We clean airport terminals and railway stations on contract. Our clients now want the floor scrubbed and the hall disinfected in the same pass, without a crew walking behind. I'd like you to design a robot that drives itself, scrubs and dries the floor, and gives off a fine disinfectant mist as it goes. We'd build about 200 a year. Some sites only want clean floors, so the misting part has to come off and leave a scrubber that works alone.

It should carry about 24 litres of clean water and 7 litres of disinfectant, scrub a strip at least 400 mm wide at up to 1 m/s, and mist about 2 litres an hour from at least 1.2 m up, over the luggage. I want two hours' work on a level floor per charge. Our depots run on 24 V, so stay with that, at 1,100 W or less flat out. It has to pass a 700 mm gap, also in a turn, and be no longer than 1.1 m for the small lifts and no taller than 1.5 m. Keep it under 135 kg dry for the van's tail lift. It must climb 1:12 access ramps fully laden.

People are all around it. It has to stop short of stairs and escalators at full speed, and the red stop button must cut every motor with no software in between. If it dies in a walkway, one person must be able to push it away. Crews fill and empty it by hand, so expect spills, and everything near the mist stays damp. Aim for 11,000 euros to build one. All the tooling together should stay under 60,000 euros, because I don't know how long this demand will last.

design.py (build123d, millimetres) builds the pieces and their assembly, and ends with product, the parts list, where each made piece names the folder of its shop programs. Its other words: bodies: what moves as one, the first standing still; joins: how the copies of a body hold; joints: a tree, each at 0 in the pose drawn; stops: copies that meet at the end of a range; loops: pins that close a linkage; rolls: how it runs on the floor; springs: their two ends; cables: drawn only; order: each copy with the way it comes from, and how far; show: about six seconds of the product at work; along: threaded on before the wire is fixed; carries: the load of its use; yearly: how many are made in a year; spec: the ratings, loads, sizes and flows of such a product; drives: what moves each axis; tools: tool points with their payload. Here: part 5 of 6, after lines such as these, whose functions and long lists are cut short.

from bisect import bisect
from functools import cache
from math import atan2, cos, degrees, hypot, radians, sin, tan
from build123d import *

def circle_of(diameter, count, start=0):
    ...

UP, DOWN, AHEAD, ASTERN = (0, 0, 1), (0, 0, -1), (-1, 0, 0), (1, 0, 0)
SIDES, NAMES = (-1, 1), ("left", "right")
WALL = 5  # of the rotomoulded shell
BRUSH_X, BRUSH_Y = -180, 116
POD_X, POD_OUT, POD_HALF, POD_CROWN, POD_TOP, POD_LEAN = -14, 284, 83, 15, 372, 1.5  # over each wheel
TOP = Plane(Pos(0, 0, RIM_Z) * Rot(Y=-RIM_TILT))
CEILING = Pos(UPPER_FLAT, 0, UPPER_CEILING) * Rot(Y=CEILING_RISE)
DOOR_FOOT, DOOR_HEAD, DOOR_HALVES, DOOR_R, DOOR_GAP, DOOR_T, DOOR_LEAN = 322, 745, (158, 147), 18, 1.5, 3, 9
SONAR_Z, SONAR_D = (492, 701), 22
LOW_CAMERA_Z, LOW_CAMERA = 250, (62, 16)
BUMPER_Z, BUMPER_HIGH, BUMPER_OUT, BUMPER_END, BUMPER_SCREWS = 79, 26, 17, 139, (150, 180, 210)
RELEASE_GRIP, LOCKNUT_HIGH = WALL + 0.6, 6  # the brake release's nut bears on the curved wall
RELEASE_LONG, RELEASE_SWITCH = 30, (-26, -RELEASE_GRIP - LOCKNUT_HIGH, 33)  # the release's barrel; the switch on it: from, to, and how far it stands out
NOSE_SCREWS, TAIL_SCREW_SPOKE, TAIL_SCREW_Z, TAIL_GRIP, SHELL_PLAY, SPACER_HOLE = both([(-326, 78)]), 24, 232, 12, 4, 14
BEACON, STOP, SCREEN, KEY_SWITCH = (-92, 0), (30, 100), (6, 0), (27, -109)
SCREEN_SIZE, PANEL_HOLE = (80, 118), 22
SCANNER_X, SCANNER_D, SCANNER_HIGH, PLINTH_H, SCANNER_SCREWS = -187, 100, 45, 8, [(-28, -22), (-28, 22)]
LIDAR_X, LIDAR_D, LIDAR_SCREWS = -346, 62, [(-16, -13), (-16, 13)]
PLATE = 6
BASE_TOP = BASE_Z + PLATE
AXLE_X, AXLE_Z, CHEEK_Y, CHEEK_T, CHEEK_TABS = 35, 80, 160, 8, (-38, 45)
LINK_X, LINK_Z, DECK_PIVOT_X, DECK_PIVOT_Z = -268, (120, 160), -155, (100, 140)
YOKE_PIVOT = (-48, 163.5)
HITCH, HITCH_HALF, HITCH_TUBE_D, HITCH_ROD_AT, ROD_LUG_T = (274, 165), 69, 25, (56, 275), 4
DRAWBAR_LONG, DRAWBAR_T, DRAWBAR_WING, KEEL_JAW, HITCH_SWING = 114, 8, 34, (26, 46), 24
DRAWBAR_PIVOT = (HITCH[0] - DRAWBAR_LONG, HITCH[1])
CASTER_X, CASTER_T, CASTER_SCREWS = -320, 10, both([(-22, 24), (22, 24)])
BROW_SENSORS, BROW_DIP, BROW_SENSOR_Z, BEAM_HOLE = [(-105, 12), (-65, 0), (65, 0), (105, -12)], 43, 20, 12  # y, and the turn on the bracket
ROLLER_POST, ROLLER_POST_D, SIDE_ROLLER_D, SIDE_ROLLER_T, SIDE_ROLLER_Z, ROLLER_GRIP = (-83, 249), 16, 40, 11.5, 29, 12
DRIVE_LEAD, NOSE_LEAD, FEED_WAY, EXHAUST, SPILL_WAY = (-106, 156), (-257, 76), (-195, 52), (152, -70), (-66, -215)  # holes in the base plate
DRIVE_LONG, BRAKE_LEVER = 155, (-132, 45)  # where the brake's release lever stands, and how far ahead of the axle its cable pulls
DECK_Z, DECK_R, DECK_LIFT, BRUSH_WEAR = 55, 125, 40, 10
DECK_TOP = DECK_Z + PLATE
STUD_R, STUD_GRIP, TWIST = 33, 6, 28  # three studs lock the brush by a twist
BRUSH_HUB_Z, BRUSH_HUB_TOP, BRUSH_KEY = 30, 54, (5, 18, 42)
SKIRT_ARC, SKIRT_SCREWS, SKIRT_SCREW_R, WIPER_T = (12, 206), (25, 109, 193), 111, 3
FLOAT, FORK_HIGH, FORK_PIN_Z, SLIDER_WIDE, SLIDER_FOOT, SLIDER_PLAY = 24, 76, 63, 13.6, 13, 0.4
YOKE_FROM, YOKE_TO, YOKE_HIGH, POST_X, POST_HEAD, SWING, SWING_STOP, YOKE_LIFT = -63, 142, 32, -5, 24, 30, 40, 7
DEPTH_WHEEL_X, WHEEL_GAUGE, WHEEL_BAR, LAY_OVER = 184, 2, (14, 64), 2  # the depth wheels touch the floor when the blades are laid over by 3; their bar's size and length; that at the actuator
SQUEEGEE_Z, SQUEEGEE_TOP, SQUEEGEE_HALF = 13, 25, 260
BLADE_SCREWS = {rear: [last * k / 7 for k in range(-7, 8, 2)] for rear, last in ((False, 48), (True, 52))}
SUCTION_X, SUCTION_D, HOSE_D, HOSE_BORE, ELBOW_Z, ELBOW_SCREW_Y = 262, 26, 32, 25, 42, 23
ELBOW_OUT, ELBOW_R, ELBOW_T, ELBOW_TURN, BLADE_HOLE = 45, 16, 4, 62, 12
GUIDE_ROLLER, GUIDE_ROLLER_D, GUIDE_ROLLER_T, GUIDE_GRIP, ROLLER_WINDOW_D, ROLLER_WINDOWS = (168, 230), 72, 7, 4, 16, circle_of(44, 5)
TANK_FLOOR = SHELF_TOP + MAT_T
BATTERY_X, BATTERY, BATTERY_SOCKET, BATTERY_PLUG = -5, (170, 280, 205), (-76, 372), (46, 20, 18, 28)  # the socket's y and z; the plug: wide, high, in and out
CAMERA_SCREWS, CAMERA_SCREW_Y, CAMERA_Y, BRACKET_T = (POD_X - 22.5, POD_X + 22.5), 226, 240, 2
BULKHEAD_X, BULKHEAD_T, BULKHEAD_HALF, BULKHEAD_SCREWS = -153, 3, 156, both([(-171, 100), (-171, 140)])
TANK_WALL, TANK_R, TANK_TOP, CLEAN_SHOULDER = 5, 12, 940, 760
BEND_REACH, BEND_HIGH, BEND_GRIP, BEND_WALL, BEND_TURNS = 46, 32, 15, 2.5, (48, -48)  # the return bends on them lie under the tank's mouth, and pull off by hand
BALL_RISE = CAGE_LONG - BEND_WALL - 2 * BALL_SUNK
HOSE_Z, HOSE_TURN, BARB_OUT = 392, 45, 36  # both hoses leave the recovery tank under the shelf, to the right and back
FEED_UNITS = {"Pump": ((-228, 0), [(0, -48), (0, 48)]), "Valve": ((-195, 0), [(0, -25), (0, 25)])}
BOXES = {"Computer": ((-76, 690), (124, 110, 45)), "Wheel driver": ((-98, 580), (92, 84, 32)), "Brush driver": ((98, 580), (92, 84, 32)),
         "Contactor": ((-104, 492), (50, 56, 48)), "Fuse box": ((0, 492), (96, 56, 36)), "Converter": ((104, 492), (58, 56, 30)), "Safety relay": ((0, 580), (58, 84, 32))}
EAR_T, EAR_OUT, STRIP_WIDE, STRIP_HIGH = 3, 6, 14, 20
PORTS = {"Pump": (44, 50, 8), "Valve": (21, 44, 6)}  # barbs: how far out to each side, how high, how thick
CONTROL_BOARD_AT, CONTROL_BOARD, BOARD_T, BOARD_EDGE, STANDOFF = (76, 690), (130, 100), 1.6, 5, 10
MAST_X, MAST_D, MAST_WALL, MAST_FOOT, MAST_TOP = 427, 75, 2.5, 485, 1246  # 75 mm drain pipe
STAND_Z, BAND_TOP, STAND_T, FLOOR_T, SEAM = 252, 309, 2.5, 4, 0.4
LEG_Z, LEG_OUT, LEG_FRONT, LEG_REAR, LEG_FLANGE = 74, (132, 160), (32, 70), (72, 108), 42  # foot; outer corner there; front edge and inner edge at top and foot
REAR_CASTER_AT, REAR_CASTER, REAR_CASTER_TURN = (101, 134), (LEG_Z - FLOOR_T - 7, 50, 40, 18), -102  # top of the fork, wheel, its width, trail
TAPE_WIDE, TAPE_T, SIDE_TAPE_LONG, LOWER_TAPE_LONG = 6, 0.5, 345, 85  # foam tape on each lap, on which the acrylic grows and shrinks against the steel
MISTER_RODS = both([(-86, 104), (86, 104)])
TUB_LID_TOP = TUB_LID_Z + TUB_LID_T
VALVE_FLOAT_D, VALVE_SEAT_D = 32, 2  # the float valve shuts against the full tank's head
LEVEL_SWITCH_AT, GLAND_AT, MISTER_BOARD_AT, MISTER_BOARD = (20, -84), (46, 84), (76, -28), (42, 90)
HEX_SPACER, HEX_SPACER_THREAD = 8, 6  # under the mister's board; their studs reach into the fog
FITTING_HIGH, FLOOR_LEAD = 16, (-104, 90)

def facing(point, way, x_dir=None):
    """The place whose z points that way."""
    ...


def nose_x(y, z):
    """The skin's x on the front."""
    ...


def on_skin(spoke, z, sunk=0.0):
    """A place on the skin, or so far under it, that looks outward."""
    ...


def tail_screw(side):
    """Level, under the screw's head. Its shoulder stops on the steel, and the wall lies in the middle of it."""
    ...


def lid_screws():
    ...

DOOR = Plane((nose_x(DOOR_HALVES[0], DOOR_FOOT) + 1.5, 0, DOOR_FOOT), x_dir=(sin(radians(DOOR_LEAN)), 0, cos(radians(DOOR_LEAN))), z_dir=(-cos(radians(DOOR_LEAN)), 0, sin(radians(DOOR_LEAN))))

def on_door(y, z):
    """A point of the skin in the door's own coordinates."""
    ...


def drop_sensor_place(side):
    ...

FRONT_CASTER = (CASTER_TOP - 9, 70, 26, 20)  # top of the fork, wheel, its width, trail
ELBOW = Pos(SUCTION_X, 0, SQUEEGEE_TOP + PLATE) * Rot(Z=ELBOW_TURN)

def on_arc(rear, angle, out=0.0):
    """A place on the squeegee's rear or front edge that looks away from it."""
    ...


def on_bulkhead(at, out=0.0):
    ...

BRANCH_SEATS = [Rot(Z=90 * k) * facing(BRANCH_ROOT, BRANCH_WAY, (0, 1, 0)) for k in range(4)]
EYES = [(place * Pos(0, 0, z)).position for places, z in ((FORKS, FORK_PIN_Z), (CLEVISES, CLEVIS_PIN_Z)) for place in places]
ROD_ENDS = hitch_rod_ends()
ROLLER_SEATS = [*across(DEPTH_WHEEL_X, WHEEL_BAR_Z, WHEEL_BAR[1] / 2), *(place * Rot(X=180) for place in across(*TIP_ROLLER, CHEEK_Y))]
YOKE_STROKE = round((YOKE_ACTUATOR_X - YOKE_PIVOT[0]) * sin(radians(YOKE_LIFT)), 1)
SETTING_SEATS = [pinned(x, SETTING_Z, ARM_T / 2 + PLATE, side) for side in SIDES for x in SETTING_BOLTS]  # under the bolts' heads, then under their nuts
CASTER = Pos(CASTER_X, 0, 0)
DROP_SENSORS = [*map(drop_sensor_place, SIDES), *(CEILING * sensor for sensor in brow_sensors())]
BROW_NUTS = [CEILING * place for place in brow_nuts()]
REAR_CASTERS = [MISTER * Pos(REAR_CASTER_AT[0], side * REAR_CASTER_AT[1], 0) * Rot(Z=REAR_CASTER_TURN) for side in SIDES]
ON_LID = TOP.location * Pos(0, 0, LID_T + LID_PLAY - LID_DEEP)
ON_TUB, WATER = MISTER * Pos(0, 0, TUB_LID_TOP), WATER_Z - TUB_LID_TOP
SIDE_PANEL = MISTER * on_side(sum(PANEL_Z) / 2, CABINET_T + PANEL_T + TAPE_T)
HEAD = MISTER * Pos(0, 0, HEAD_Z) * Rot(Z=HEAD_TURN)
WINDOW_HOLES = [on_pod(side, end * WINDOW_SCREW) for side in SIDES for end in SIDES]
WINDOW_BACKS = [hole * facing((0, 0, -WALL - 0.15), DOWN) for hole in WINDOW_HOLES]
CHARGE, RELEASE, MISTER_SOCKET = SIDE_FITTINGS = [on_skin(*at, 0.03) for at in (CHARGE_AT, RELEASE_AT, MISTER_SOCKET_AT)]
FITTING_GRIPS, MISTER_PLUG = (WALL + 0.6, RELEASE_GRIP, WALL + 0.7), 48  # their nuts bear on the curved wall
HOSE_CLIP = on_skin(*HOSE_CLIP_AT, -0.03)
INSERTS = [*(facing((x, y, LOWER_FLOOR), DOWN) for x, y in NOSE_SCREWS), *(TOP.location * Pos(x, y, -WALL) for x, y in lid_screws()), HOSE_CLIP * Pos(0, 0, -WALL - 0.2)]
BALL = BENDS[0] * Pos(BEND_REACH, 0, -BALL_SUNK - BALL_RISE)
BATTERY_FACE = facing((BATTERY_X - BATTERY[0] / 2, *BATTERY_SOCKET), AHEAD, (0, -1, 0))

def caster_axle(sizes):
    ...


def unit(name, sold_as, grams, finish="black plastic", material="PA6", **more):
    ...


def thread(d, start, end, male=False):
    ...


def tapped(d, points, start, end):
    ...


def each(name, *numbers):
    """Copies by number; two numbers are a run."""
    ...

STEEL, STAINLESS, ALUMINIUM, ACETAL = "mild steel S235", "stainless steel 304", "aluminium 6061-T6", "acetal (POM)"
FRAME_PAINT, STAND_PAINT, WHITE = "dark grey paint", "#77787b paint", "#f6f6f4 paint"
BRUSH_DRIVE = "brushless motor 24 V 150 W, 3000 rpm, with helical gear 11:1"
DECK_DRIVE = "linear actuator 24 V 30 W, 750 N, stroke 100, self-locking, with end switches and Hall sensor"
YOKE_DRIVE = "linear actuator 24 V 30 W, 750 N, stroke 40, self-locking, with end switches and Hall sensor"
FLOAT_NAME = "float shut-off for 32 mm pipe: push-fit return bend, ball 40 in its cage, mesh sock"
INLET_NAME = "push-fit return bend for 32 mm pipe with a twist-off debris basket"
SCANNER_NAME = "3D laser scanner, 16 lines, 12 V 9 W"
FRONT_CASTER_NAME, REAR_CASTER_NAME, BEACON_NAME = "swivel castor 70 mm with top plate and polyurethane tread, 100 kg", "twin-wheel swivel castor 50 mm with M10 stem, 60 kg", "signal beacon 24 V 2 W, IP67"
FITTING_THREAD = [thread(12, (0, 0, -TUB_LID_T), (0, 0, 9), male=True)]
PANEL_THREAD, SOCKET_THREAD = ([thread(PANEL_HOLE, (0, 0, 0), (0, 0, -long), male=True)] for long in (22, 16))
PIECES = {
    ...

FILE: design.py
    **unit("Rear caster stem", REAR_CASTER_NAME, 80, "chrome", STEEL, threads=[thread(10, (0, 0, LEG_Z - FLOOR_T), (0, 0, LEG_Z + 21), male=True)]),
    **unit("Rear caster fork", REAR_CASTER_NAME, 140, "chrome", STEEL), **unit("Rear caster wheel", REAR_CASTER_NAME, 90, "#2c4476 plastic"),
    **unit("Drop sensor", "laser drop sensor 24 V 1 W, 20 ms, range set from 100 to 1500, whose output falls without an echo and chains with others", 35),
    **unit("Deck actuator", DECK_DRIVE, 950, "aluminium", ALUMINIUM), **unit("Deck actuator rod", DECK_DRIVE, 200, "aluminium", ALUMINIUM),
    **unit("Squeegee actuator", YOKE_DRIVE, 820, "aluminium", ALUMINIUM), **unit("Squeegee actuator rod", YOKE_DRIVE, 120, "aluminium", ALUMINIUM),
    **unit("Brush gearmotor", BRUSH_DRIVE, 3700, "black paint", ALUMINIUM),
    **unit("Brush gear output", BRUSH_DRIVE, 200, "steel", "alloy steel 42CrMo4", threads=tapped(8, [(0, 0)], BRUSH_HUB_Z + 0.5, BRUSH_HUB_Z + 19.5)),
    **unit("Brush", "disc scrubbing brush 228 mm (9 inch) with twist lock, nylon bristles out to its rim", 700, material="PP"),
    **unit("Splash skirt", f"soft rubber wiper strip 47x3 on its aluminium carrier, curved to R {DECK_R}", 240, "black paint", ALUMINIUM,
           threads=tapped(5, [(SKIRT_SCREW_R * cos(radians(a - SKIRT_SCREWS[1])), SKIRT_SCREW_R * sin(radians(a - SKIRT_SCREWS[1]))) for a in SKIRT_SCREWS], DECK_Z, DECK_Z - 8)),
    **unit("Hitch rod", "tie rod M8 with two rod ends and their spacers, bore 8, stainless", 130, "stainless steel", STAINLESS),
    **{k: v for name, long in (("Tail screw", TAIL_GRIP), ("Wheel screw", ROLLER_GRIP), ("Brush stud", STUD_GRIP), ("Roller screw", GUIDE_GRIP))
       for k, v in unit(name, f"low-head shoulder screw 8x{long} M6, stainless", 10, "stainless steel", STAINLESS, threads=[thread(6, (0, 0, 0), (0, 0, -9), male=True)]).items()},
    **unit("Spring anchor", "spring anchor M5 with cross hole, stainless", 4, "stainless steel", STAINLESS, threads=[thread(5, (0, 0, 0), (0, 0, -PLATE), male=True)]),
    **unit("Flanged insert", "flanged press-in insert M5 for plastics, stainless", 2, "stainless steel", "stainless steel 303", threads=[thread(5, (0, 0, -1), (0, 0, WALL - 0.3))]),
    **unit("Scanner spacer", "spacer sleeve 10x5.3x12, stainless", 5, "stainless steel", STAINLESS), **unit("Floor scanner spacer", "spacer sleeve 10x4.3x6, stainless", 3, "stainless steel", STAINLESS),
    **unit("Plinth seal", "self-adhesive EPDM foam ring 98x86x4", 1, "white rubber", "foam"),
    **unit("Knob", "star knob DIN 6336 40 with stainless stud M8x20", 28, threads=[thread(8, (0, 0, 0), (0, 0, -20), male=True)]),
    **unit("Battery", "LiFePO4 battery pack 25.6 V 60 Ah with protection board, thermistor, 100 A fuse and touch-proof socket", 16000, "#22303f plastic", "ABS"),
    **unit("Battery plug", "keyed touch-proof battery plug, two poles, 120 A, for 16 mm2", 90, "grey plastic", "PC"),
    **unit("Blower", "brushless suction blower 24 V 150 W, up to 18 kPa", 1100), **unit("Pump", "diaphragm pump 24 V 12 W, 1.5 L/min", 380),
    **unit("Valve", "solenoid valve 24 V 4 W, shut without current", 110), **unit("Strainer", "lift-out strainer basket 53x80, 80 mesh", 20, "white plastic", "PP"),
    **unit("Depth camera", "depth camera, USB 5 V 2 W", 75, "aluminium", ALUMINIUM, threads=tapped(3, [(x - POD_X, 0) for x in CAMERA_SCREWS], 0, 5)),
    **unit("Computer", "fanless navigation computer 12 V 30 W with inertial sensor and radio", 900, "aluminium", ALUMINIUM),
    **unit("Wheel driver", "dual brushless servo driver 24 V, 2 x 30 A peak, CAN, with brake outputs and a two-channel input for safe stop, safe direction and safely limited speed", 450, "black paint", ALUMINIUM),
    **unit("Brush driver", "three-channel brushless driver 24 V, 3 x 15 A, CAN", 400, "black paint", ALUMINIUM),
    **unit("Contactor", "DC contactor 24 V 100 A with mirror contact", 350), **unit("Fuse box", "fuse box 24 V: main fuse 75 A, six branch fuses, return bar, 30 A charge relay", 200),
    **unit("Safety relay", "configurable safety relay 24 V 3 W, PL d, 20 ms, eight inputs, one for an 8k2 edge; one output pair with manual reset and contactor monitoring, one that resets itself",
           240, "#e0b800 plastic"),
    **unit("Converter", "DC converter 24 V to 12 V 72 W", 170, "aluminium", ALUMINIUM),
    **unit("Tank outlet", "push-in tank outlet with 8 mm barb", 8, "black rubber", "rubber EPDM"), **unit("Drain outlet", "push-in tank elbow with 25 mm barb", 45, "black rubber", "rubber EPDM"),
    **unit("Lid drain", "push-in tray drain 20 with 10 mm barb", 4, "white rubber", "rubber EPDM"),
    **unit("Hose elbow", "push-on elbow from 32 mm pipe to a 25 mm barb", 40, "black rubber", "rubber EPDM"),
    **unit("Drain cuff", "drain hose cuff 25 with cap", 45, "black rubber", "rubber EPDM"), **unit("Hose clip", "pipe clip 36", 10),
    **unit("Filler neck", "rubber filler neck 54", 55, "white rubber", "rubber EPDM"), **unit("Mist filler", "short rubber filler neck 54", 40, "black rubber", "rubber EPDM"),
    **unit("Full switch", "push-in float switch with 100 mm stem, 24 V 0.5 A", 25, "black rubber", "rubber EPDM"),
    **unit("Empty switch", "push-in float switch with 32 mm stem, 24 V 0.5 A", 18, "black rubber", "rubber EPDM"),
    **unit("Pipe grommet", "tank grommet for 32 mm pipe", 18, "black rubber", "rubber EPDM"),
    **unit("Relief valve", "push-in vacuum relief valve 20, opens at 8 kPa", 6, "white rubber", "rubber EPDM"),
    **unit("Vented plug", "vented sealing plug 54", 22, "white rubber", "rubber EPDM"), **unit("Mist cap", "vented sealing plug 54, black", 22, "black rubber", "rubber EPDM"),
    **unit("Float shutoff", FLOAT_NAME, 75, "white plastic", "PVC"), **unit("Float ball", FLOAT_NAME, 8, "white plastic", "PP"),
    **unit("Inlet bend", INLET_NAME, 45, "white plastic", "PVC"), **unit("Debris basket", INLET_NAME, 17, "white plastic", "PP"),
    **unit("Cable grommet", "open grommet for a 24 mm hole in 6 mm plate", 3, "black rubber", "rubber EPDM"), **unit("Hose grommet", "open grommet for a 14 mm hole in 6 mm plate", 2, "black rubber", "rubber EPDM"),
    **unit("Exhaust grommet", "open grommet for a 44 mm hole in 6 mm plate", 7, "black rubber", "rubber EPDM"), **unit("Floor grommet", "open grommet for a 24 mm hole in 4 mm plate", 3, "black rubber", "rubber EPDM"),
    **unit("Strap pad", "self-adhesive EPDM foam pad 40x30x3", 1, "black rubber", "foam"),
    **{k: v for name, long in (("Side tape", SIDE_TAPE_LONG), ("Lower tape", LOWER_TAPE_LONG))
       for k, v in unit(name, f"double-sided acrylic foam tape {TAPE_WIDE}x{TAPE_T}, {long} long", round(long * TAPE_WIDE * TAPE_T * 0.0008, 1), "black rubber", "foam").items()},
    **unit("Charging socket", "panel socket M22, two poles 30 A and a pilot contact, IP67, with cap", 35, threads=SOCKET_THREAD),
    **unit("Brake release", "lockable pull knob M22 with two Bowden cables and a cam for a contact block", 190, threads=[thread(PANEL_HOLE, (0, 0, 0), (0, 0, RELEASE_SWITCH[0]), male=True)]),
    **unit("Release switch", "contact block for an M22 pull knob, two positive-break contacts, 24 V 3 A", 20, threads=tapped(PANEL_HOLE, [(0, 0)], *RELEASE_SWITCH[:2])),
    **unit("Mister socket", "panel socket M22, four poles, 15 A, IP67, with the mister's plug", 70, threads=SOCKET_THREAD),
    **unit("Bumper", "pressure-sensing safety edge 26x17 on a curved carrier", 220, "#55575e rubber", "rubber EPDM",
           threads=[thread(4, on_skin(spoke, BUMPER_Z).position, on_skin(spoke, BUMPER_Z, -10).position) for spoke in BUMPER_SCREWS]),
    **unit("Low camera", "snap-in floor camera, USB 5 V 1 W", 25, "#5d5f66 plastic", "ABS"), **unit("Door camera", "snap-in depth camera, USB 5 V 2 W", 45, "#5d5f66 plastic", "ABS"),
    **unit("Sonar", "ultrasonic range sensor 5 V, M22 barrel", 14, "#3c3e44 plastic", "ABS", threads=[thread(SONAR_D, (0, 0, 0), (0, 0, -19), male=True)]),
    **unit("Floor scanner", "2D laser scanner 12 V 3 W", 170, "#101216 plastic", "PC", threads=tapped(4, LIDAR_SCREWS, 0, 11)),
    **unit("Scanner", SCANNER_NAME, 680, "#16263c plastic", ALUMINIUM, threads=tapped(5, SCANNER_SCREWS, 0, 10)), **unit("Scanner cap", SCANNER_NAME, 70, WHITE, ALUMINIUM),
    # The screen is glued all round. Beacon, stop button and key switch come with a gasket under the bezel, which is not drawn
    **unit("Beacon", BEACON_NAME, 45, threads=PANEL_THREAD), **unit("Beacon dome", BEACON_NAME, 12, "white plastic", "PC"),
    **unit("Stop button", "emergency stop button 22 mm, three break contacts, 24 V 3 A, IP67", 45, "#c0281e plastic", threads=PANEL_THREAD),
    **unit("Key switch", "key switch 22 mm, off, on and a sprung start position, 24 V 10 A, IP67, with key", 70, threads=PANEL_THREAD), **unit("Screen", "panel-mount touch screen 5 inch, 12 V 3 W, front IP67", 190, "#0c0c0e plastic", "ABS"),
    **unit("Atomizer", "ultrasonic atomizer, six discs 1.7 MHz, 24 V 150 W, 2.4 L/h", 1100, "stainless steel", "stainless steel 316"),
    **unit("Mist fan", "waterproof fan 60x25, 24 V 4 W", 65),
    **unit("Float valve", f"upright float valve M12, float {VALVE_FLOAT_D}, seat {VALVE_SEAT_D}", 25, "white plastic", "PP", threads=FITTING_THREAD),
    **unit("Level switch", "float level switch M12, 24 V 0.5 A", 18, "white plastic", "PP", threads=FITTING_THREAD), **unit("Cable gland", "cable gland M12", 6, threads=FITTING_THREAD),
    **unit("Hex spacer", f"hexagon spacer M3x{HEX_SPACER}, male and female, stainless A4", 1.6, "stainless steel", "stainless steel 316",
           threads=[thread(3, (0, 0, 0), (0, 0, -HEX_SPACER_THREAD), male=True), *tapped(3, [(0, 0)], HEX_SPACER, HEX_SPACER - HEX_SPACER_THREAD)]),
    **unit("Drain cock", "push-in tank outlet with a cock, bore 8", 25, "black rubber", "rubber EPDM"),
    **unit("Panel nut", "plastic locknut M22x1", 3, threads=[thread(PANEL_HOLE, (0, 0, 0), (0, 0, LOCKNUT_HIGH))]),
    **unit("Fitting nut", "plastic locknut M12x1.5", 2, threads=[thread(12, (0, 0, 0), (0, 0, LOCKNUT_HIGH))]),
}


FLOATING = ("deck", "squeegee")
HANGING = {f"{name} float": 0 for name in FLOATING}  # off the floor, each hangs on its slider
X, Y, Z, LIFTING = [1, 0, 0], [0, 1, 0], [0, 0, 1], [0, -1, 0]
MISTER_COPIES = [
    "Stand band-1", "Stand floor-1", *each("Stand web", 1, 2), "Floor grommet-1", *each("Hitch nut", 1, 6), *each("Ear bolt", 1, 4), *each("Ear nut", 1, 4), "Clevis-3", *each("Rod screw", 1, 2),
    "Clevis pin-6", "Small clip-8", "Mast ring-1", "Left leg-1", "Right leg-1", *each("Leg foot", 1, 2), "Hitch plate-1", *each("Hitch cheek", 1, 2), *each("Hitch screw", 1, 4), "Hitch pin-1",
    "Pin clip-7", *each("Rear caster stem", 1, 2), *each("Lock nut", 1, 2), *each("Cabinet rod", 1, 4), *each("Cabinet nut", 1, 12), *each("Cabinet post", 1, 4), *each("Crown washer", 1, 4),
    *each("Crown screw", 1, 4), "Mist tub-1", "Drain cock-1", "Atomizer-1", "Tub gasket-1", "Tub lid-1",
    "Mast socket-1", *each("Socket screw", 1, 3), "Mist fan-1", *each("Fan screw", 1, 4), "Float valve-1", "Level switch-1", "Cable gland-1", *each("Fitting nut", 1, 3), "Mister board-1",
    *each("Hex spacer", 1, 4), *each("Board screw", 7, 10), *each("Tray spacer", 1, 4), "Tank tray-1", "Mist tank-1", "Tank outlet-2", "Mist filler-1", "Mist cap-1", "Cabinet-1", "Side panel-1", "Lower panel-1",
    *each("Side tape", 1, 2), *each("Lower tape", 1, 2), *each("Foot lug", 1, 8), "Grip-1", "Crown-1", "Cabinet lid-1", "Mast-1", "Spray hub-1", *each("Spray branch", 1, 4)]
BODIES = {
    "frame": [],
    **{f"{side} wheel": [*(f"{name}-{k}" for name in ("Wheel gear output", "Axle", "Inner spacer", "Seal sleeve", "Stub key", "Wheel key", "Drive wheel", "End washer", "End screw")),
                         *each("Bearing inner ring", 2 * k - 1, 2 * k)] for k, side in enumerate(NAMES, 1)},
    "caster fork": ["Front caster fork-1"], "caster wheel": ["Front caster wheel-1"],
    "lower link": ["Deck link-1", *each("Bush", 1, 4)], "upper link": ["Deck link-2", *each("Bush", 5, 8)],
    "deck": ["Deck plate-1", *each("Deck lug", 1, 2), *each("Pivot pin", 3, 4), *each("Pin clip", 3, 4), "Float fork-1", *each("Clevis screw", 1, 2), *each("Hose grommet", 3, 4),
             *each("Brush gearmotor", 1, 2), *each("Brush motor screw", 1, 8), *each("Splash skirt", 1, 2), *each("Skirt screw", 1, 6)],
    "deck actuator": ["Deck actuator-1"], "deck rod": ["Deck actuator rod-1"],
    **{f"{side} brush": [*(f"{name}-{k}" for name in ("Brush gear output", "Brush key", "Brush hub", "Brush")), f"End washer-{k + 2}", f"End screw-{k + 2}", *each("Brush stud", 3 * k - 2, 3 * k)]
       for k, side in enumerate(NAMES, 1)},
    "yoke": ["Yoke-1", *each("Bush", 9, 12), "Swing stop-1", "Float fork-2", *each("Clevis screw", 3, 4)],
    **{f"{name} slider": [f"Slider-{k}", f"Pressure spring-{k}", f"Clevis pin-{k}", f"Small clip-{k}"] for k, name in enumerate(FLOATING, 1)},
    "squeegee actuator": ["Squeegee actuator-1"], "squeegee rod": ["Squeegee actuator rod-1"],
    "squeegee": ["Arm head-1", "Trailing arm-1", "Swing post-1", "Pin clip-8", "Pitch lug-1", "Squeegee bracket-1", "Wheel carrier-1", "Wheel bar-1", *each("Wheel screw", 1, 2),
                 *each("Setting bolt", 1, 2), *each("Setting washer", 1, 4), *each("Setting nut", 1, 2),
                 "Squeegee body-1", "Front blade-1", "Rear blade-1", "Front band-1", "Rear band-1", *each("Blade screw", 1, 16), "Suction elbow-1",
                 *each("Elbow screw", 1, 2), *each("Spring anchor", 1, 2), *each("Knob", 1, 2), *each("Roller screw", 1, 2)],
    **{f"{side} {body}": [f"{name}-{k}"] for k, side in enumerate(NAMES, 1)
       for body, name in (("guide roller", "Guide roller"), ("side roller", "Side roller"), ("rear fork", "Rear caster fork"), ("rear wheel", "Rear caster wheel"))},
    **{f"{side} {body}": [f"Side roller-{first + k}"] for k, side in enumerate(NAMES) for body, first in (("depth wheel", 3), ("tip roller", 5))},
    "float ball": ["Float ball-1"],
    "drawbar": ["Drawbar-1", "Drawbar eye-1", "Hitch tube-1", *each("Bush", 13, 16)], "hitch rod": ["Hitch rod-1"],
    "mister": MISTER_COPIES,
}


def hinge(name, on, moves, at, axis, **more):
    return {"name": name, "type": "hinge", "on": on, "moves": moves, "at": list(at), "axis": list(axis), **more}


def both_hinges(k, side, s):
    axle = Plane(REAR_CASTERS[k] * caster_axle(REAR_CASTER))
    return [hinge(f"{side} wheel", "frame", f"{side} wheel", (AXLE_X, s * CHEEK_Y, AXLE_Z), LIFTING),
            hinge(f"{side} brush", "deck", f"{side} brush", (BRUSH_X, s * BRUSH_Y, DECK_TOP), Z),
            hinge(f"{side} guide roller", "squeegee", f"{side} guide roller", (GUIDE_ROLLER[0], s * GUIDE_ROLLER[1], SQUEEGEE_TOP), Z),
            hinge(f"{side} side roller", "frame", f"{side} side roller", (ROLLER_POST[0], s * ROLLER_POST[1], SIDE_ROLLER_Z), Z),
            hinge(f"{side} depth wheel", "squeegee", f"{side} depth wheel", ROLLER_SEATS[k].position, LIFTING),
            hinge(f"{side} tip roller", "frame", f"{side} tip roller", ROLLER_SEATS[k + 2].position, LIFTING),
            hinge(f"{side} rear swivel", "mister", f"{side} rear fork", REAR_CASTERS[k].position + Vector(0, 0, REAR_CASTER[0]), Z),
            hinge(f"{side} rear wheel", f"{side} rear fork", f"{side} rear wheel", axle.origin, axle.z_dir)]


JOINTS = [
    hinge("caster swivel", "frame", "caster fork", (CASTER_X, 0, FRONT_CASTER[0]), Z),
    hinge("caster wheel", "caster fork", "caster wheel", (CASTER * caster_axle(FRONT_CASTER)).position, LIFTING),
    hinge("deck actuator eye", "frame", "deck actuator", EYES[2], Y),
    {"name": "deck lift", "type": "slide", "on": "deck actuator", "moves": "deck rod", "at": list(EYES[0]), "axis": Z, "range": [-FLOAT / 2 - BRUSH_WEAR, DECK_LIFT], "after": HANGING},
    hinge("lower link", "frame", "lower link", (LINK_X, 0, LINK_Z[0]), LIFTING),
    hinge("upper link", "frame", "upper link", (LINK_X, 0, LINK_Z[1]), LIFTING),
    hinge("deck pivot", "lower link", "deck", (DECK_PIVOT_X, 0, DECK_PIVOT_Z[0]), Y),
    hinge("squeegee actuator eye", "frame", "squeegee actuator", EYES[3], Y),
    {"name": "squeegee lift", "type": "slide", "on": "squeegee actuator", "moves": "squeegee rod", "at": list(EYES[1]), "axis": Z, "range": [-FLOAT / 2 - LAY_OVER, YOKE_STROKE], "after": HANGING},
    hinge("yoke", "frame", "yoke", (YOKE_PIVOT[0], 0, YOKE_PIVOT[1]), LIFTING),
    hinge("squeegee swing", "yoke", "squeegee", (POST_X, 0, YOKE_PIVOT[1]), Z, range=[-SWING, SWING]),
    *({"name": f"{name} float", "type": "slide", "on": on, "moves": f"{name} slider", "at": list(eye), "axis": list(DOWN), "range": [0, FLOAT]} for name, on, eye in zip(FLOATING, ("deck", "yoke"), EYES)),
    {"name": "float ball", "type": "slide", "on": "frame", "moves": "float ball", "at": list(BALL.position), "axis": Z, "range": [0, BALL_RISE], "holds_by": "load"},
    # The floor under the mister's casters holds the hitch
    hinge("hitch", "frame", "drawbar", (DRAWBAR_PIVOT[0], 0, DRAWBAR_PIVOT[1]), LIFTING, range=[-HITCH_SWING, HITCH_SWING], holds_by="load"),
    hinge("hitch pin", "drawbar", "mister", (HITCH[0], 0, HITCH[1]), Y),
    hinge("hitch rod", "frame", "hitch rod", ROD_ENDS[0], LIFTING),
    *(joint for k, (side, s) in enumerate(zip(NAMES, SIDES)) for joint in both_hinges(k, side, s)),
]


def joined(how, first, *others):
    return [[other, first, how] for other in others]


JOINS = [
    # MAG fillet welds; the deck, the squeegee's arm, bracket and wheel carrier, the cabinet and the stand are TIG welded
    *joined("weld", "Base plate-1", *each("Cheek", 1, 2), *each("Keel", 1, 2), *each("Tail tab", 1, 2), *each("Rod lug", 1, 2)),
    *joined("weld", "Drawbar-1", "Drawbar eye-1", "Hitch tube-1"), *joined("weld", "Arm head-1", "Swing post-1", "Trailing arm-1"),
    ["Pitch lug-1", "Squeegee bracket-1", "weld"], ["Wheel bar-1", "Wheel carrier-1", "weld"],
    *joined("weld", "Caster plate-1", *each("Keel", 1, 2)), *joined("weld", "Deck plate-1", *each("Deck lug", 1, 2)),
    *joined("weld", "Stand band-1", "Stand floor-1", "Left leg-1", "Right leg-1"), ["Leg foot-1", "Left leg-1", "weld"], ["Leg foot-2", "Right leg-1", "weld"],
    *joined("weld", "Hitch plate-1", *each("Hitch cheek", 1, 2)), *joined("weld", "Stand floor-1", *each("Stand web", 1, 2), *each("Foot lug", 1, 8)),
    *joined("weld", "Stand band-1", *each("Stand web", 1, 2)),
    *joined("press", "Deck link-1", *each("Bush", 1, 4)), *joined("press", "Deck link-2", *each("Bush", 5, 8)), *joined("press", "Yoke-1", *each("Bush", 9, 12)),
    *joined("press", "Hitch tube-1", *each("Bush", 13, 14)), *joined("press", "Drawbar eye-1", *each("Bush", 15, 16)),
    *(join for k in (1, 2) for join in [*joined("press", f"Axle-{k}", *each("Bearing inner ring", 2 * k - 1, 2 * k), f"Stub key-{k}", f"Wheel key-{k}"),
                                        *joined("press", f"Bearing housing-{k}", *each("Bearing outer ring", 2 * k - 1, 2 * k), f"Lip seal-{k}"),
                                        [f"Brush key-{k}", f"Brush gear output-{k}", "press"], *([f"Brush-{k}", stud, "snap"] for stud in each("Brush stud", 3 * k - 2, 3 * k)), [f"Strap pad-{k}", "Battery strap-1", "glue"],
                                        *joined("press", f"Pipe grommet-{k}", "Recovery tank-1", f"Standpipe-{k}")]),
    *joined("press", "Bulkhead-1", *each("Standoff", 1, 6), *each("Clinch nut", 1, 14)), ["Clinch nut-15", "Door stay-1", "press"],
    *joined("press", "Brow bracket-1", *each("Clinch nut", 16, 25)),
    *joined("press", "Clean tank-1", "Tank outlet-1", "Empty switch-1", "Filler neck-1"), ["Vented plug-1", "Filler neck-1", "press"], ["Strainer-1", "Filler neck-1", "rests"],

    *joined("press", "Recovery tank-1", "Drain outlet-1", "Neck collar-1", "Full switch-1"), ["Hose elbow-1", "Standpipe-2", "press"],
    *joined("press", "Bend ring-1", "Float shutoff-1", "Standpipe-1"), *joined("press", "Bend ring-2", "Inlet bend-1", "Standpipe-2"), ["Debris basket-1", "Inlet bend-1", "press"],
    ["Cover gasket-1", "Tank cover-1", "glue"], ["Relief valve-1", "Tank cover-1", "press"], ["Cover gasket-1", "Recovery tank-1", "rests"],
    *joined("press", "Mist tank-1", "Tank outlet-2", "Mist filler-1"), ["Mist cap-1", "Mist filler-1", "press"], ["Drain cock-1", "Mist tub-1", "press"],
    *joined("press", "Shell-1", *each("Flanged insert", 1, 7)), ["Battery plug-1", "Battery-1", "press"], ["Drain cuff-1", "Hose clip-1", "clamp"],
    *joined("press", "Pipe grommet-3", "Blower-1", "Standpipe-1"), *joined("press", "Mast ring-1", "Mast socket-1", "Mast-1"),
    # Grommets are pushed in and held by their lips
    ["Floor grommet-1", "Stand floor-1", "press"],
    *joined("press", "Base plate-1", *each("Cable grommet", 1, 5), *each("Hose grommet", 1, 2), "Exhaust grommet-1"), *joined("press", "Deck plate-1", *each("Hose grommet", 3, 4)),
    ["Plinth seal-1", "Scanner plinth-1", "glue"], ["Low camera-1", "Shell-1", "snap"], ["Door camera-1", "Door-1", "snap"],
    *joined("glue", "Door-1", "Upper door boss-1", "Lower door boss-1"), *joined("glue", "Upper door boss-1", *each("Magnet", 1, 2)), *joined("glue", "Lower door boss-1", *each("Magnet", 3, 4)),
    *joined("magnet", "Bulkhead-1", *each("Magnet", 1, 2)), *joined("magnet", "Door stay-1", *each("Magnet", 3, 4)),
    ["Screen-1", "Top lid-1", "glue"], ["Lid drain-1", "Top lid-1", "press"],
    ["Atomizer-1", "Mist tub-1", "rests"], ["Mist tank-1", "Tank tray-1", "rests"], ["Cabinet lid-1", "Crown-1", "rests"],
    *(join for name in ("Side", "Lower") for tape in each(f"{name} tape", 1, 2) for join in joined("glue", tape, f"{name} panel-1", "Cabinet-1")),
    ["Side panel-1", "Grip-1", "glue"], *joined("glue", "Spray hub-1", "Mast-1", *each("Spray branch", 1, 4)),
]


def put(names, way=None, travel=None, **more):
    step = {"put": [names] if isinstance(names, str) else list(names), **more}
    return {**step, "from": list(way), "travel": travel} if way else step


def group(name, *steps):
    return {"group": name, "steps": list(steps)}


def one_by_one(names, places, travel):
    """Each comes in along its own axis."""
    return [put(name, tuple(Plane(place).z_dir), travel) for name, place in zip(names, places)]


LEFT, RIGHT = (0, -1, 0), (0, 1, 0)


def pin_steps(pin, clip, way, travel=100, side=LEFT):
    return [put(pin, side, travel), put(clip, way, 20)]


def link_group(k):
    first = 4 * k - 3
    return group(f"link {k}", put(f"Deck link-{k}"), put([f"Bush-{first}", f"Bush-{first + 2}"], LEFT, 20), put([f"Bush-{first + 1}", f"Bush-{first + 3}"], RIGHT, 20))


def drive_steps(k):
    out, s = (LEFT, RIGHT)[k - 1], SIDES[k - 1]
    bearing = lambda n: put([f"Bearing inner ring-{n}", f"Bearing outer ring-{n}"], out, 80)
    return [put([f"Wheel gearmotor-{k}", f"Wheel gear output-{k}"], path=[[0, -5 * s, 0], [0, 0, -130]]),
            group(f"hub {k}", put(f"Axle-{k}"), bearing(2 * k - 1), put(f"Inner spacer-{k}", out, 70), put(f"Outer spacer-{k}", out, 70), bearing(2 * k), put(f"Bearing housing-{k}", out, 80),
                  put(f"Seal sleeve-{k}", out, 50), put(f"Lip seal-{k}", out, 50), put([f"Stub key-{k}", f"Wheel key-{k}"], UP, 15)),
            put(f"@hub {k}", out, 70), put(each("Housing screw", 4 * k - 3, 4 * k), out, 40), put(f"Drive wheel-{k}", out, 60), put(f"End washer-{k}", out, 20), put(f"End screw-{k}", out, 30)]


def brush_steps(k):
    return [put([f"Brush gearmotor-{k}", f"Brush gear output-{k}"], UP, 120), put(each("Brush motor screw", 4 * k - 3, 4 * k), UP, 30), put(f"Brush key-{k}", ASTERN, 15),
            put(f"Brush hub-{k}", DOWN, 40), put(f"End washer-{k + 2}", DOWN, 15), put(f"End screw-{k + 2}", DOWN, 30), put(each("Brush stud", 3 * k - 2, 3 * k), DOWN, 15),
            put(f"Splash skirt-{k}", DOWN, 30), put(each("Skirt screw", 3 * k - 2, 3 * k), UP, 20)]


def fork_steps(k):
    return [put(f"Float fork-{k}", UP, 20), put(each("Clevis screw", 2 * k - 1, 2 * k), UP, 90), put(f"Slider-{k}", path=[[0, 0, -7], [0, 40, 0]]), put(f"Pressure spring-{k}", ASTERN, 45)]


def roller_steps(first):
    """A pair of rollers on their shoulder screws."""
    seats = ROLLER_SEATS[first - 1:first + 1]
    return [*one_by_one(each("Side roller", first + 2, first + 3), seats, 20), *one_by_one(each("Wheel screw", first, first + 1), seats, 30)]


def blade_steps(name, rear):
    way, first = (ASTERN, 9) if rear else (AHEAD, 1)
    return [put(f"{name} blade-1", way, 30), put(f"{name} band-1", way, 30), *one_by_one(each("Blade screw", first, first + 7), [on_arc(rear, a) for a in BLADE_SCREWS[rear]], 20)]


CABINET_OUT = tuple(-Plane(SIDE_PANEL).z_dir)
BROW_FRONT = tuple(-Plane(DROP_SENSORS[-1]).z_dir)
ORDER = [
    put("Base plate-1"), put(each("Keel", 1, 2), DOWN, 60), put("Caster plate-1", DOWN, 30), put(each("Cheek", 1, 2), DOWN, 30),
    put([*each("Tail tab", 1, 2), *each("Rod lug", 1, 2)], UP, 30), put([*each("Cable grommet", 1, 5), *each("Hose grommet", 1, 2), "Exhaust grommet-1"], UP, 15),
    put(each("Pillar", 1, 4), UP, 20), put(each("Pillar screw", 1, 4), DOWN, 25), put(each("Battery stop", 1, 4), UP, 15), *roller_steps(3),
    group("drawbar", put("Drawbar-1"), put("Drawbar eye-1", AHEAD, 20), put("Hitch tube-1", ASTERN, 20), put(["Bush-13", "Bush-15"], LEFT, 20), put(["Bush-14", "Bush-16"], RIGHT, 20)),
    put("@drawbar", ASTERN, 70), *pin_steps("Pivot pin-6", "Pin clip-6", DOWN, 90), put("Hitch rod-1", ASTERN, 40), *pin_steps("Clevis pin-5", "Small clip-7", UP, 45),

    group("bracket", put("Squeegee bracket-1"), put("Pitch lug-1", UP, 20), put("Suction elbow-1", UP, 30), put(each("Elbow screw", 1, 2), UP, 15)),
    group("carrier", put("Wheel carrier-1"), put("Wheel bar-1", DOWN, 20), *roller_steps(1)),
    group("arm", put("Arm head-1"), put("Swing post-1", DOWN, 55), put("Trailing arm-1", DOWN, 20), put("Spring anchor-1", LEFT, 15), put("Spring anchor-2", RIGHT, 15),
          put("@carrier", DOWN, 45), put("@bracket", ASTERN, 90), *one_by_one(each("Setting washer", 1, 4), SETTING_SEATS, 15),
          put(each("Setting bolt", 1, 2), LEFT, 45), put(each("Setting nut", 1, 2), RIGHT, 20)),
    group("yoke", put("Yoke-1"), put("Bush-9", LEFT, 20), put("Bush-10", RIGHT, 20), put("Bush-11", UP, 20), put("Bush-12", DOWN, 20), put("Swing stop-1", DOWN, 20),
          *fork_steps(2), put("@arm", DOWN, 50), put("Pin clip-8", AHEAD, 20)),
    put("@yoke", DOWN, 240), *pin_steps("Pivot pin-5", "Pin clip-5", AHEAD, 90),

    link_group(1), link_group(2),
    group("deck", put("Deck plate-1"), put(each("Deck lug", 1, 2), UP, 20), *fork_steps(1), put(each("Hose grommet", 3, 4), UP, 15),
          put("@link 1", UP, 90), *pin_steps("Pivot pin-3", "Pin clip-3", AHEAD), put("@link 2", UP, 60), *pin_steps("Pivot pin-4", "Pin clip-4", AHEAD), *brush_steps(1), *brush_steps(2)),
    put("@deck", path=[[10, 0, 0], [0, 0, -240]]), *pin_steps("Pivot pin-1", "Pin clip-1", AHEAD), *pin_steps("Pivot pin-2", "Pin clip-2", AHEAD),
    *drive_steps(1), *drive_steps(2),
    put(["Front caster plate-1", "Front caster fork-1", "Front caster wheel-1"], DOWN, 40), put(each("Caster screw", 1, 4), DOWN, 15),
    put(each("Drop sensor", 1, 2), DOWN, 20), put(each("Drop sensor screw", 1, 4), DOWN, 15),
    put(each("Roller post", 1, 2), DOWN, 30), put(each("Post screw", 1, 2), UP, 25), put(each("Side roller", 1, 2), DOWN, 25), put(each("Small clip", 5, 6), AHEAD, 15),
    put(["Deck actuator-1", "Deck actuator rod-1"], UP, 150), *pin_steps("Clevis pin-1", "Small clip-1", ASTERN, 45, RIGHT),
    put(["Squeegee actuator-1", "Squeegee actuator rod-1"], UP, 60), *pin_steps("Clevis pin-2", "Small clip-2", ASTERN, 40),
    put("Spring anchor-3", RIGHT, 15), put("Spring anchor-4", LEFT, 15), put(each("Centring spring", 1, 2), DOWN, 40),

    put(["Pump-1", "Valve-1"], UP, 40), put(each("Feed screw", 1, 4), UP, 120),
    group("shelf", put("Shelf-1"), put(each("Clevis", 1, 2), DOWN, 20), put(each("Clevis screw", 5, 8), DOWN, 40), put("Blower-1", DOWN, 30), put(each("Blower screw", 1, 3), DOWN, 15),
          put("Pipe grommet-3", UP, 20)),
    put("@shelf", UP, 140), put(each("Shelf screw", 1, 4), UP, 20), *pin_steps("Clevis pin-3", "Small clip-3", AHEAD, 45, RIGHT), *pin_steps("Clevis pin-4", "Small clip-4", ASTERN, 45, RIGHT),
    group("strap", put("Battery strap-1"), put(each("Strap pad", 1, 2), DOWN, 220)), group("battery", put("Battery-1"), put("@strap", UP, 220)),
    put("@battery", path=[[0, 0, 6], [0, -430, 0]]), *(put(f"Strap screw-{k}", path=[[0, 0, 15], [0, 140 * side, 0]]) for k, side in enumerate(SIDES, 1)), put("Battery plug-1", AHEAD, 40),
    *(step for k, inward in ((1, RIGHT), (2, LEFT)) for step in (
        group(f"camera {k}", put(f"Camera bracket-{k}"), put(f"Depth camera-{k}", UP, 40), put(each("Camera screw", 2 * k - 1, 2 * k), inward, 15)), put(f"@camera {k}", UP, 40))),
    group("stay", put("Door stay-1"), put("Clinch nut-15", ASTERN, 15)), put("@stay", UP, 40), put(each("Bracket screw", 1, 6), UP, 15),
    put("Tank mat-1", UP, 15), put(each("Tie rod", 1, 2), UP, 15), put(each("Tie nut", 1, 2), UP, 540),
    group("bulkhead", put("Bulkhead-1"), put([*each("Standoff", 1, 6), *each("Clinch nut", 1, 14)], ASTERN, 15)), put("@bulkhead", UP, 40), put(each("Bulkhead screw", 1, 4), UP, 15),
    put("Computer-1", path=[[-20, 0, 0], [0, 0, -35], [-120, 0, 0]]), put([f"{name}-1" for name in BOXES if name != "Computer"], AHEAD, 120), put(each("Unit screw", 1, 14), AHEAD, 120),
    put("Control board-1", path=[[-45, 0, 0], [0, 0, -35], [-100, 0, 0]]), put(each("Board screw", 1, 6), AHEAD, 120),
    group("clean tank", put("Clean tank-1"), put(["Tank outlet-1", "Empty switch-1"], DOWN, 40)), put("@clean tank", UP, 540),
    group("inlet", put(["Inlet bend-1", "Debris basket-1"]), put("Bend ring-2", DOWN, 15)), group("float", put(["Float shutoff-1", "Float ball-1"]), put("Bend ring-1", DOWN, 15)),
    group("recovery tank", put("Recovery tank-1"), put(each("Pipe grommet", 1, 2), DOWN, 20), put(each("Standpipe", 1, 2), DOWN, 470),
          *(put(name, path=[[0, 0, BEND_GRIP + 1], [-10, -26 * side, 0], [0, 0, 190]]) for name, side in zip(("@float", "@inlet"), SIDES)),
          put("Full switch-1", UP, 110)), put("@recovery tank", UP, 560), put(["Drain outlet-1", "Hose elbow-1"], DOWN, 25),
    put("Tank clamp-1", UP, 30), put(each("Tie nut", 3, 4), UP, 25),

    group("brow", put("Brow bracket-1"), *one_by_one(each("Clinch nut", 16, 25), BROW_NUTS, 8), put(each("Drop sensor", 3, 6), BROW_FRONT, 20), put(each("Drop sensor screw", 5, 12), BROW_FRONT, 40)),
    group("shell", put("Shell-1"), put("@brow", path=[[0, 0, 10], [120, 0, 0], [0, 0, 170]]), put(each("Brow screw", 1, 2), -Plane(CEILING).z_dir, 20),
          put("Bumper-1", AHEAD, 40), *one_by_one(each("Bumper screw", 1, 3), [on_skin(spoke, BUMPER_Z) * Rot(X=180) for spoke in BUMPER_SCREWS], 20),
          put("Pod window-1", LEFT, 20), put("Pod window-2", RIGHT, 20), *one_by_one(each("Window screw", 1, 4), WINDOW_HOLES, 15),
          *one_by_one(each("Window washer", 1, 4), WINDOW_BACKS, 15), *one_by_one(each("Window nut", 1, 4), WINDOW_BACKS, 15),
          *one_by_one(["Charging socket-1", "Brake release-1", "Mister socket-1"], SIDE_FITTINGS, 30), *one_by_one(each("Panel nut", 6, 8), [place * Rot(X=180) for place in SIDE_FITTINGS], 25),
          put("Release switch-1", -Plane(RELEASE).z_dir, 25), *one_by_one(each("Flanged insert", 1, 2, 7), [INSERTS[k] * Rot(X=180) for k in (0, 1, 6)], 10),
          *(put(f"Flanged insert-{k}", path=[list(TOP.z_dir * -10), [-x / 2, -y / 2, 0], [0, 0, 60]]) for k, (x, y) in enumerate(lid_screws(), 3)),
          *one_by_one(["Hose clip-1", "Clip screw-1"], [HOSE_CLIP] * 2, 50), put("Low camera-1", AHEAD, 40)),
    put("@shell", UP, 950), put(each("Nose screw", 1, 2), DOWN, 20), *one_by_one(each("Tail screw", 1, 2), map(tail_screw, SIDES), 25), put("Drain cuff-1", Plane(HOSE_CLIP).z_dir, 45),
    put(each("Floor scanner spacer", 1, 2), path=[[0, 0, 10], [-60, 0, 0]]), put("Floor scanner-1", AHEAD, 90), put(each("Floor scanner screw", 1, 2), DOWN, 30),
    put(each("Scanner spacer", 1, 2), path=[[0, 0, 15], [-80, 0, 0]]), group("plinth", put("Scanner plinth-1"), put("Plinth seal-1", DOWN, 10)), put("@plinth", path=[[0, 0, 6], [-140, 0, 0]]),
    put(["Scanner-1", "Scanner cap-1"], AHEAD, 140), put(each("Scanner screw", 1, 2), path=[[0, 0, -100], [-150, 0, 0]]),
    group("door", put("Door-1"), put(["Upper door boss-1", "Lower door boss-1"], ASTERN, 40), put(each("Magnet", 1, 4), ASTERN, 15), put([*each("Sonar", 1, 2), "Door camera-1"], DOOR.z_dir, 35),
          put(each("Panel nut", 4, 5), -DOOR.z_dir, 30)),
    put("@door", turn={"at": [nose_x(0, DOOR_HEAD), 0, DOOR_HEAD], "axis": Y, "angle": 12}, path=[[0, 0, -11], [-150, 0, 0]]), put("Door screw-1", AHEAD, 80),
    group("top", put("Top lid-1"), put(["Beacon-1", "Beacon dome-1"], TOP.z_dir, 40), put(["Stop button-1", "Screen-1", "Key switch-1", "Lid drain-1"], TOP.z_dir, 50),
          put(each("Panel nut", 1, 3), -TOP.z_dir, 45)), put("@top", UP, 80), put(each("Lid screw", 1, 4), TOP.z_dir, 20), put("Neck collar-1", UP, 25),
    group("cover", put("Tank cover-1"), put("Cover gasket-1", DOWN, 15), put("Relief valve-1", UP, 20)), put("@cover", UP, 20),
    put("Filler neck-1", UP, 80), put("Strainer-1", UP, 100), put("Vented plug-1", UP, 20),

    *(put(f"Brush-{k}", DOWN, 50, turn={"at": [BRUSH_X, side * BRUSH_Y, 0], "axis": Z, "angle": -side * TWIST}) for k, side in enumerate(SIDES, 1)),
    group("squeegee", put("Squeegee body-1"), *blade_steps("Front", False), *blade_steps("Rear", True), put(each("Guide roller", 1, 2), UP, 20), put(each("Roller screw", 1, 2), UP, 30)),
    put("@squeegee", DOWN, 50), put(each("Knob", 1, 2), UP, 25),

    group("hitch", put("Hitch plate-1"), put("Hitch cheek-1", LEFT, 20), put("Hitch cheek-2", RIGHT, 20)),
    group("tub lid", put("Tub lid-1"), put(each("Hex spacer", 1, 4), UP, 15), put(["Float valve-1", "Level switch-1", "Cable gland-1"], DOWN, 25), put(each("Fitting nut", 1, 3), UP, 25),
          put(["Mast socket-1", "Mist fan-1", "Mister board-1"], UP, 45), put("Mast ring-1", UP, 20), put([*each("Socket screw", 1, 3), *each("Fan screw", 1, 4), *each("Board screw", 7, 10)], UP, 35)),
    group("mist tank", put("Mist tank-1"), put("Tank outlet-2", DOWN, 15)),
    group("cabinet", put("Cabinet-1"), put([*each("Side tape", 1, 2), *each("Lower tape", 1, 2)], CABINET_OUT, 30), put(["Side panel-1", "Lower panel-1"], CABINET_OUT, 30), put("Grip-1", CABINET_OUT, 30)),
    group("mister", put("Stand band-1"), put("Stand floor-1", UP, 20), put(each("Foot lug", 1, 8), UP, 15),
          put(each("Stand web", 1, 2), DOWN, 70), put(["Left leg-1", "Right leg-1"], DOWN, 30), put(each("Leg foot", 1, 2), DOWN, 20),
          put("Floor grommet-1", UP, 15), put("@hitch", DOWN, 170), put("Clevis-3", AHEAD, 20), put(each("Rod screw", 1, 2), AHEAD, 50),
          put(each("Hitch screw", 1, 4), AHEAD, 15), put(each("Hitch nut", 1, 6), path=[[20, 0, 0], [0, 0, -110]]),
          *(put(each("Ear bolt", k, k + 1), path=[[0, 28 * side, 0], [0, 0, -110]]) for k, side in zip((1, 3), SIDES)),
          *(put(each("Ear nut", k, k + 1), path=[[0, -22 * side, 0], [0, 0, -110]]) for k, side in zip((1, 3), SIDES)),
          *(put([f"Rear caster {part}-{k}" for part in ("stem", "fork", "wheel")], DOWN, 40) for k in (1, 2)),
          *(put(f"Lock nut-{k}", path=[[0, 0, 25], [0, -side * 90, 0]]) for k, side in enumerate(SIDES, 1)),
          put(each("Cabinet rod", 1, 4), UP, 30), *(put(f"Cabinet nut-{k}", path=[[0, 0, -75], [-0.6 * x, -0.6 * y, 0], [0, 0, -120]]) for k, (x, y) in enumerate(MISTER_RODS, 1)),
          put(each("Cabinet nut", 5, 8), UP, 250), put(each("Cabinet nut", 9, 12), UP, 100),
          put("Mist tub-1", UP, 250), put("Drain cock-1", DOWN, 20), put("Atomizer-1", UP, 170), put("Tub gasket-1", UP, 100), put("@tub lid", UP, 200), put(each("Tray spacer", 1, 4), UP, 90),
          put("Tank tray-1", UP, 30), put(each("Cabinet post", 1, 4), UP, 25), put("@mist tank", UP, 360), put("@cabinet", UP, 580), put("Crown-1", UP, 40),
          put(each("Crown washer", 1, 4), UP, 25), put(each("Crown screw", 1, 4), UP, 30),
          put("Mast-1", UP, 420), put("Cabinet lid-1", UP, 380), put("Mist filler-1", UP, 60), put("Mist cap-1", UP, 20), put("Spray hub-1", UP, 30),
          *one_by_one(each("Spray branch", 1, 4), [HEAD * place for place in BRANCH_SEATS], 30)),
    put("@mister", ASTERN, 150), *pin_steps("Hitch pin-1", "Pin clip-7", DOWN, 170), *pin_steps("Clevis pin-6", "Small clip-8", UP, 45, RIGHT),
]


# ---------------------------------------------------------------- cables and hoses

# The boards' sockets, in each board's own coordinates. On each board, only sockets with the same pin-out take the same JST plug:
#   Control board: supply VH 3; switched outputs XH 2, sonars XH 3, stop XH 4, actuators XH 5; float switches PH 2, pilot PH 3, link PH 4.
#   Mister board: supply VH 3, atomizer VH 2; fan XH 2; level switch PH 2, enable PH 3.
CONTROL_SOCKETS = {"supply": (48, -41), "coil": (30, -43), "deck actuator": (14, -43), "squeegee actuator": (-14, -43), "pump": (-29, -43), "valve": (-39, -43), "mister": (-49, -43),
                   "link": (47, 42), "upper sonar": (32, 42), "lower sonar": (16, 42), "beacon": (-22, 42), "stop": (-42, 42),
                   "pilot": (-56, 18), "empty": (-56, -2), "full": (56, 0)}
MISTER_SOCKETS = {"supply": (-7, 27), "atomizer": (8, 27), "enable": (-10, -27), "fan": (0, -36), "level": (10, -27)}
BATTERY_CORNER = (88, 148)
RED, BLACK, GREY, HOSE = "#b3231c rubber", "black rubber", "grey rubber", "#9fb4c4 rubber"


def lead(d, finish, *way):
    """A cable round these corners, bent to a little over three diameters; a name starts the part that lies on another body."""
    corners_, on = [], "frame"
    for step in way:
        if isinstance(step, str):
            on = step
        else:
            corners_.append((on, Vector(step)))
    ways = [(b - a).normalized() for (_, a), (_, b) in zip(corners_, corners_[1:])]
    through = [(*corners_[0], ways[0])]
    for (on, corner), before, after in zip(corners_[1:], ways, ways[1:]):
        cut = 3.3 * d * tan(radians(before.get_angle(after)) / 2)
        through += [(on, corner - before * cut, before), (on, corner + after * cut, after)]
    through.append((*corners_[-1], ways[-1]))
    return {"d": d, "finish": finish, "through": [[on, [round(v, 2) for v in at], [round(v, 4) for v in way]] for on, at, way in through]}


def terminal(name, edge, aside, lane):
    """Out of a unit's upper (1) or lower (-1) strip, forward to the lane that the cable runs in."""
    (y, z), (_, high, _) = BOXES[name]
    return [(x, y + aside, z + edge * (high - STRIP_WIDE) / 2) for x in (BULKHEAD_X - STRIP_HIGH, lane)]


def socket(name, lane):
    at = (on_bulkhead(CONTROL_BOARD_AT, STANDOFF - BULKHEAD_T + BOARD_T) * Pos(CONTROL_SOCKETS[name])).position
    return [tuple(at), (lane, at.Y, at.Z)]


def mister_socket(name, high):
    """Up to its lane, so high over the tub's lid."""
    at = (ON_TUB * Pos(*MISTER_BOARD_AT, HEX_SPACER + BOARD_T) * Pos(MISTER_SOCKETS[name])).position
    return [tuple(at), (at.X, at.Y, TUB_LID_TOP + high)]


def jumper(d, finish, start, end):
    return lead(d, finish, *start, *end[::-1])


def two_wires(apart, *way):
    """Side by side, so far to each side of the way."""
    return [lead(1.6, finish, *(Vector(corner) + Vector(apart) * side for corner in way)) for finish, side in zip((RED, BLACK), SIDES)]


def drop(start, z):
    """Straight down its lane."""
    return [*start, (*start[-1][:2], z)]


def plumb(at, *heights):
    return [(*at, z) for z in heights]


def along(place, *reaches):
    """Points on a fitting's axis."""
    return [(place * Pos(0, 0, reach)).position for reach in reaches]


def from_barb(at, *reaches):
    """Points on the way that a hose takes from under the recovery tank."""
    return along(facing((*at, HOSE_Z), (*circle_of(2, 1, HOSE_TURN)[0], 0)), *reaches)


def to_door(start, z, behind, out):
    return [*start, *along(DOOR.location * Pos(on_door(0, z)), -behind - out, -behind)]


def to_top(start, side, y, x, at, radius, under, over=14):
    """Over the clean tank's shoulder, up beside its neck, and to the lid by a loop that lets it be laid aside for service."""
    end, low = (ON_LID * Pos(*at, -under)).position, TANK_TOP + over
    return [*start, (start[-1][0], side * (y - 45), 769), (-120, side * y, 769), (x, side * y, 769), (x, side * y, low), (x - 130, side * (y - 60), low), (x - 130, side * (y - 105), low + 8),
            (end.X, end.Y + side * (radius + 56), end.Z), (end.X, end.Y + side * radius, end.Z)]


def beside_battery(z):
    """Along the battery's right side, to the gap between its corner and the pillar."""
    return [(-135, BATTERY_CORNER[1], z), (*BATTERY_CORNER, z)]


def to_tail(start, z, up):
    """Round the battery, to the back of the mister's socket."""
    return [*drop(start, z), *beside_battery(z), *along(MISTER_SOCKET * Pos(0, up, 0), -110, -20)]


def from_tail(out, end):
    """From the plug with a bight for the hitch's travel, and up through the stand's floor."""
    x, y, low = MAST_X + FLOOR_LEAD[0] - 4 + out / 2, FLOOR_LEAD[1] - 2 + out, 175 + 2 * out
    plug, bend = along(MISTER_SOCKET * Pos(out, 0, 0), MISTER_PLUG, MISTER_PLUG + 26)
    return [plug, bend, (bend.X, bend.Y, low), "mister", (x, y, low), (x, y, end[-1][2]), (MAST_X + 62, y - 14, end[-1][2]), *end[::-1]]


def to_brake(side):
    """From above the base plate, down beside the wheel motor's lead, to the brake's lever."""
    x, y = AXLE_X - BRAKE_LEVER[1], CHEEK_Y + BRAKE_LEVER[0] + 2
    return [*plumb((DRIVE_LEAD[0] - 6, side * DRIVE_LEAD[1]), 282, 140), (-55, side * 110, 125), (x, side * 80, AXLE_Z), (x, side * y, AXLE_Z)]


def brow_port(k, side):
    """Out of a far drop sensor's back; they are chained from left to right, by leads of four cores."""
    return along(DROP_SENSORS[2 + k] * facing((10, -4 * side, -14), ASTERN), 0, 18)


def port(name, side, out=0):
    (x, y), (half, high, _) = FEED_UNITS[name][0], PORTS[name]
    return x, y + side * (half + out), BASE_TOP + high


POLES = [along(BATTERY_FACE * Pos(-side * 10, 0, 0), BATTERY_PLUG[3] + 84, BATTERY_PLUG[3]) for side in SIDES]
SPIGOT = ELBOW * facing((ELBOW_OUT, 0, ELBOW_Z - SQUEEGEE_TOP - PLATE), ASTERN)
OUTLET_END, FITTING_TOP = TANK_FLOOR - 26, TUB_LID_TOP + FITTING_HIGH
LOW_CAMERA_BACK = nose_x(0, LOW_CAMERA_Z - LOW_CAMERA[1] / 2 - 2) + 24
on_tub = lambda at: (MAST_X + at[0], at[1])

# Rails
#   Battery, 25.6 V (29.2 V on charge), 43 A at 1100 W flat out, and a peak to be tested as the brushes start: 100 A fuse in the pack, plug, 16 mm2, main fuse 75 A in the fuse box, which has the return bar too.
#   Charge, 20 A: fuse 25 A and a relay that only the charger's pilot closes, so that the socket's pins are dead without it. The pilot also tells the control board, which drops the contactor.
#   Keyed, 24 V 5 A: fuse 7.5 A, key switch, then the converter, the control board's logic, the safety relay with the drop sensors, the beacon and the contactor's coil.
#   Power, 24 V 40 A: behind the contactor, whose coil is fed through the stop button's third break contact, by two more cores in the button's lead, and then through the safety relay's two latching contacts. Fuses: wheel driver 30 A, brush driver 30 A (4 mm2 each),
#     mister 10 A, and 5 A for the actuators, pump and valve on the control board. When it opens, the wheels' spring brakes shut and every motor, the valve and the mist stop.
#   12 V 6 A: converter, for the computer, which feeds both scanners and the screen, and the four cameras by USB at 5 V.
#   5 V 1 A: on the control board, for its controller and the sonars.
# Safety relay, two circuits in which the computer takes no part:
#   Emergency stop, which latches: the other two contacts of the stop button, both of the brake release's switch, and the contactor's mirror contact. It drops the contactor, so nothing drives
#     while the release is out. The key's sprung start position resets it, and the keyed rail stays on meanwhile.
#   Protective stop, which resets itself 2 s after its cause has gone: the bumper and the six drop sensors. It goes to the wheel driver's safe input: the driver stops at once, and then lets the
#     wheels turn only backward, at 0.1 m/s or less, or else shuts the brakes. The contactor stays closed, so the robot lifts deck and squeegee and backs off, by 200 at most.
# Wheel driver: each wheel motor by one lead (phases 2.5 mm2 for 30 A peak, encoder, brake). It is set to draw at most 250 W from the battery for both wheels. Brush driver: both brush motors and the blower.
# Control board: both actuators (bridge and Hall sensor), pump, valve, contactor coil, beacon, the mister's enable; sonars, charge pilot, and the full and empty switches, which end the scrubbing.
# Mister board: atomizer and fan, through the level switch. The computer talks to the drivers by CAN and to the control board by RS-485.
CABLES = [
    lead(8, RED, *drop(terminal("Fuse box", -1, -18, -202), 430), *POLES[0]),
    lead(8, BLACK, *drop(terminal("Fuse box", -1, -6, -202), 418), *POLES[1]),
    jumper(8, RED, terminal("Fuse box", -1, -34, -212), terminal("Contactor", -1, 0, -212)),
    jumper(8, RED, terminal("Contactor", 1, 10, -212), terminal("Fuse box", 1, -36, -212)),
    jumper(8, BLACK, terminal("Fuse box", 1, -22, -201), terminal("Wheel driver", -1, 30, -201)),
    jumper(8, BLACK, terminal("Fuse box", 1, 22, -201), terminal("Brush driver", -1, -30, -201)),
    jumper(5, BLACK, terminal("Fuse box", 1, 36, -199), terminal("Converter", 1, -14, -199)),
    jumper(6, BLACK, terminal("Fuse box", 1, 10, -199), socket("supply", -199)),
    jumper(4, BLACK, terminal("Converter", 1, 14, -246), terminal("Computer", -1, 20, -246)),
    lead(5, BLACK, *to_top([*terminal("Fuse box", 1, -10, -222), (-222, -88, 660), (-207, -120, 715)], -1, 172, -20, KEY_SWITCH, 10, 26, 19)),
    jumper(4, GREY, socket("coil", -230), terminal("Contactor", 1, -10, -230)),
    lead(3, GREY, *to_top(socket("beacon", -188), 1, 156, -45, BEACON, 11, 16)),
    lead(4, GREY, *to_top(terminal("Computer", 1, -30, -192), -1, 158, -42, SCREEN, SCREEN_SIZE[1] / 2 - 5, 16)),
    jumper(4, GREY, socket("link", -192), terminal("Computer", 1, 52, -192)),
    jumper(4, GREY, terminal("Computer", -1, 50, -194), terminal("Wheel driver", 1, 24, -194)),
    jumper(4, GREY, terminal("Wheel driver", 1, 36, -190), terminal("Brush driver", 1, -36, -190)),

    jumper(4, BLACK, terminal("Fuse box", 1, 0, -189), terminal("Safety relay", -1, 0, -189)),
    lead(5, GREY, *to_top([*terminal("Safety relay", 1, 12, -238), (-238, 90, 660), (-207, 128, 715)], 1, 170, -25, STOP, 10, 29)),
    jumper(4, GREY, terminal("Safety relay", 1, -4, -210), socket("stop", -196)),
    jumper(3, GREY, terminal("Contactor", 1, 0, -190), terminal("Safety relay", -1, -16, -190)),
    jumper(4, GREY, terminal("Safety relay", -1, -22, -191), terminal("Wheel driver", -1, 38, -191)),
    lead(3, GREY, *to_top([*terminal("Safety relay", -1, 22, -237), (-237, -79, 660), (-204, -115, 715)], -1, 164, -19, KEY_SWITCH, 11, 19, 26)),
    lead(4, GREY, *drop(terminal("Safety relay", -1, -11, -233), 500), (-233, 71, 450), *along(RELEASE * facing((RELEASE_SWITCH[2], 0, RELEASE_SWITCH[0] + 6), ASTERN), 20, 0)),
    lead(4, GREY, *terminal("Safety relay", 1, 19, -187), (-187, 102, 665), *plumb((-190, 121), 718, 769), (-120, 160, 769), *plumb((-14, 160), 769, 920), *brow_port(3, 1)[::-1]),
    *(jumper(4, GREY, brow_port(k, 1), brow_port(k + 1, -1)) for k in range(len(BROW_SENSORS) - 1)),
    *(lead(3, GREY, *drop(terminal("Safety relay", -1, aside, lane), 440), *plumb((NOSE_LEAD[0] + 4, side * (NOSE_LEAD[1] - 3)), 320, 165), (-274, side * 47, 118), (-274, side * 47, 80),
           *along(drop_sensor_place(side) * facing((10, 0, -14), ASTERN), 22, 0)) for side, aside, lane in ((-1, -7, -250), (1, 6, -250))),
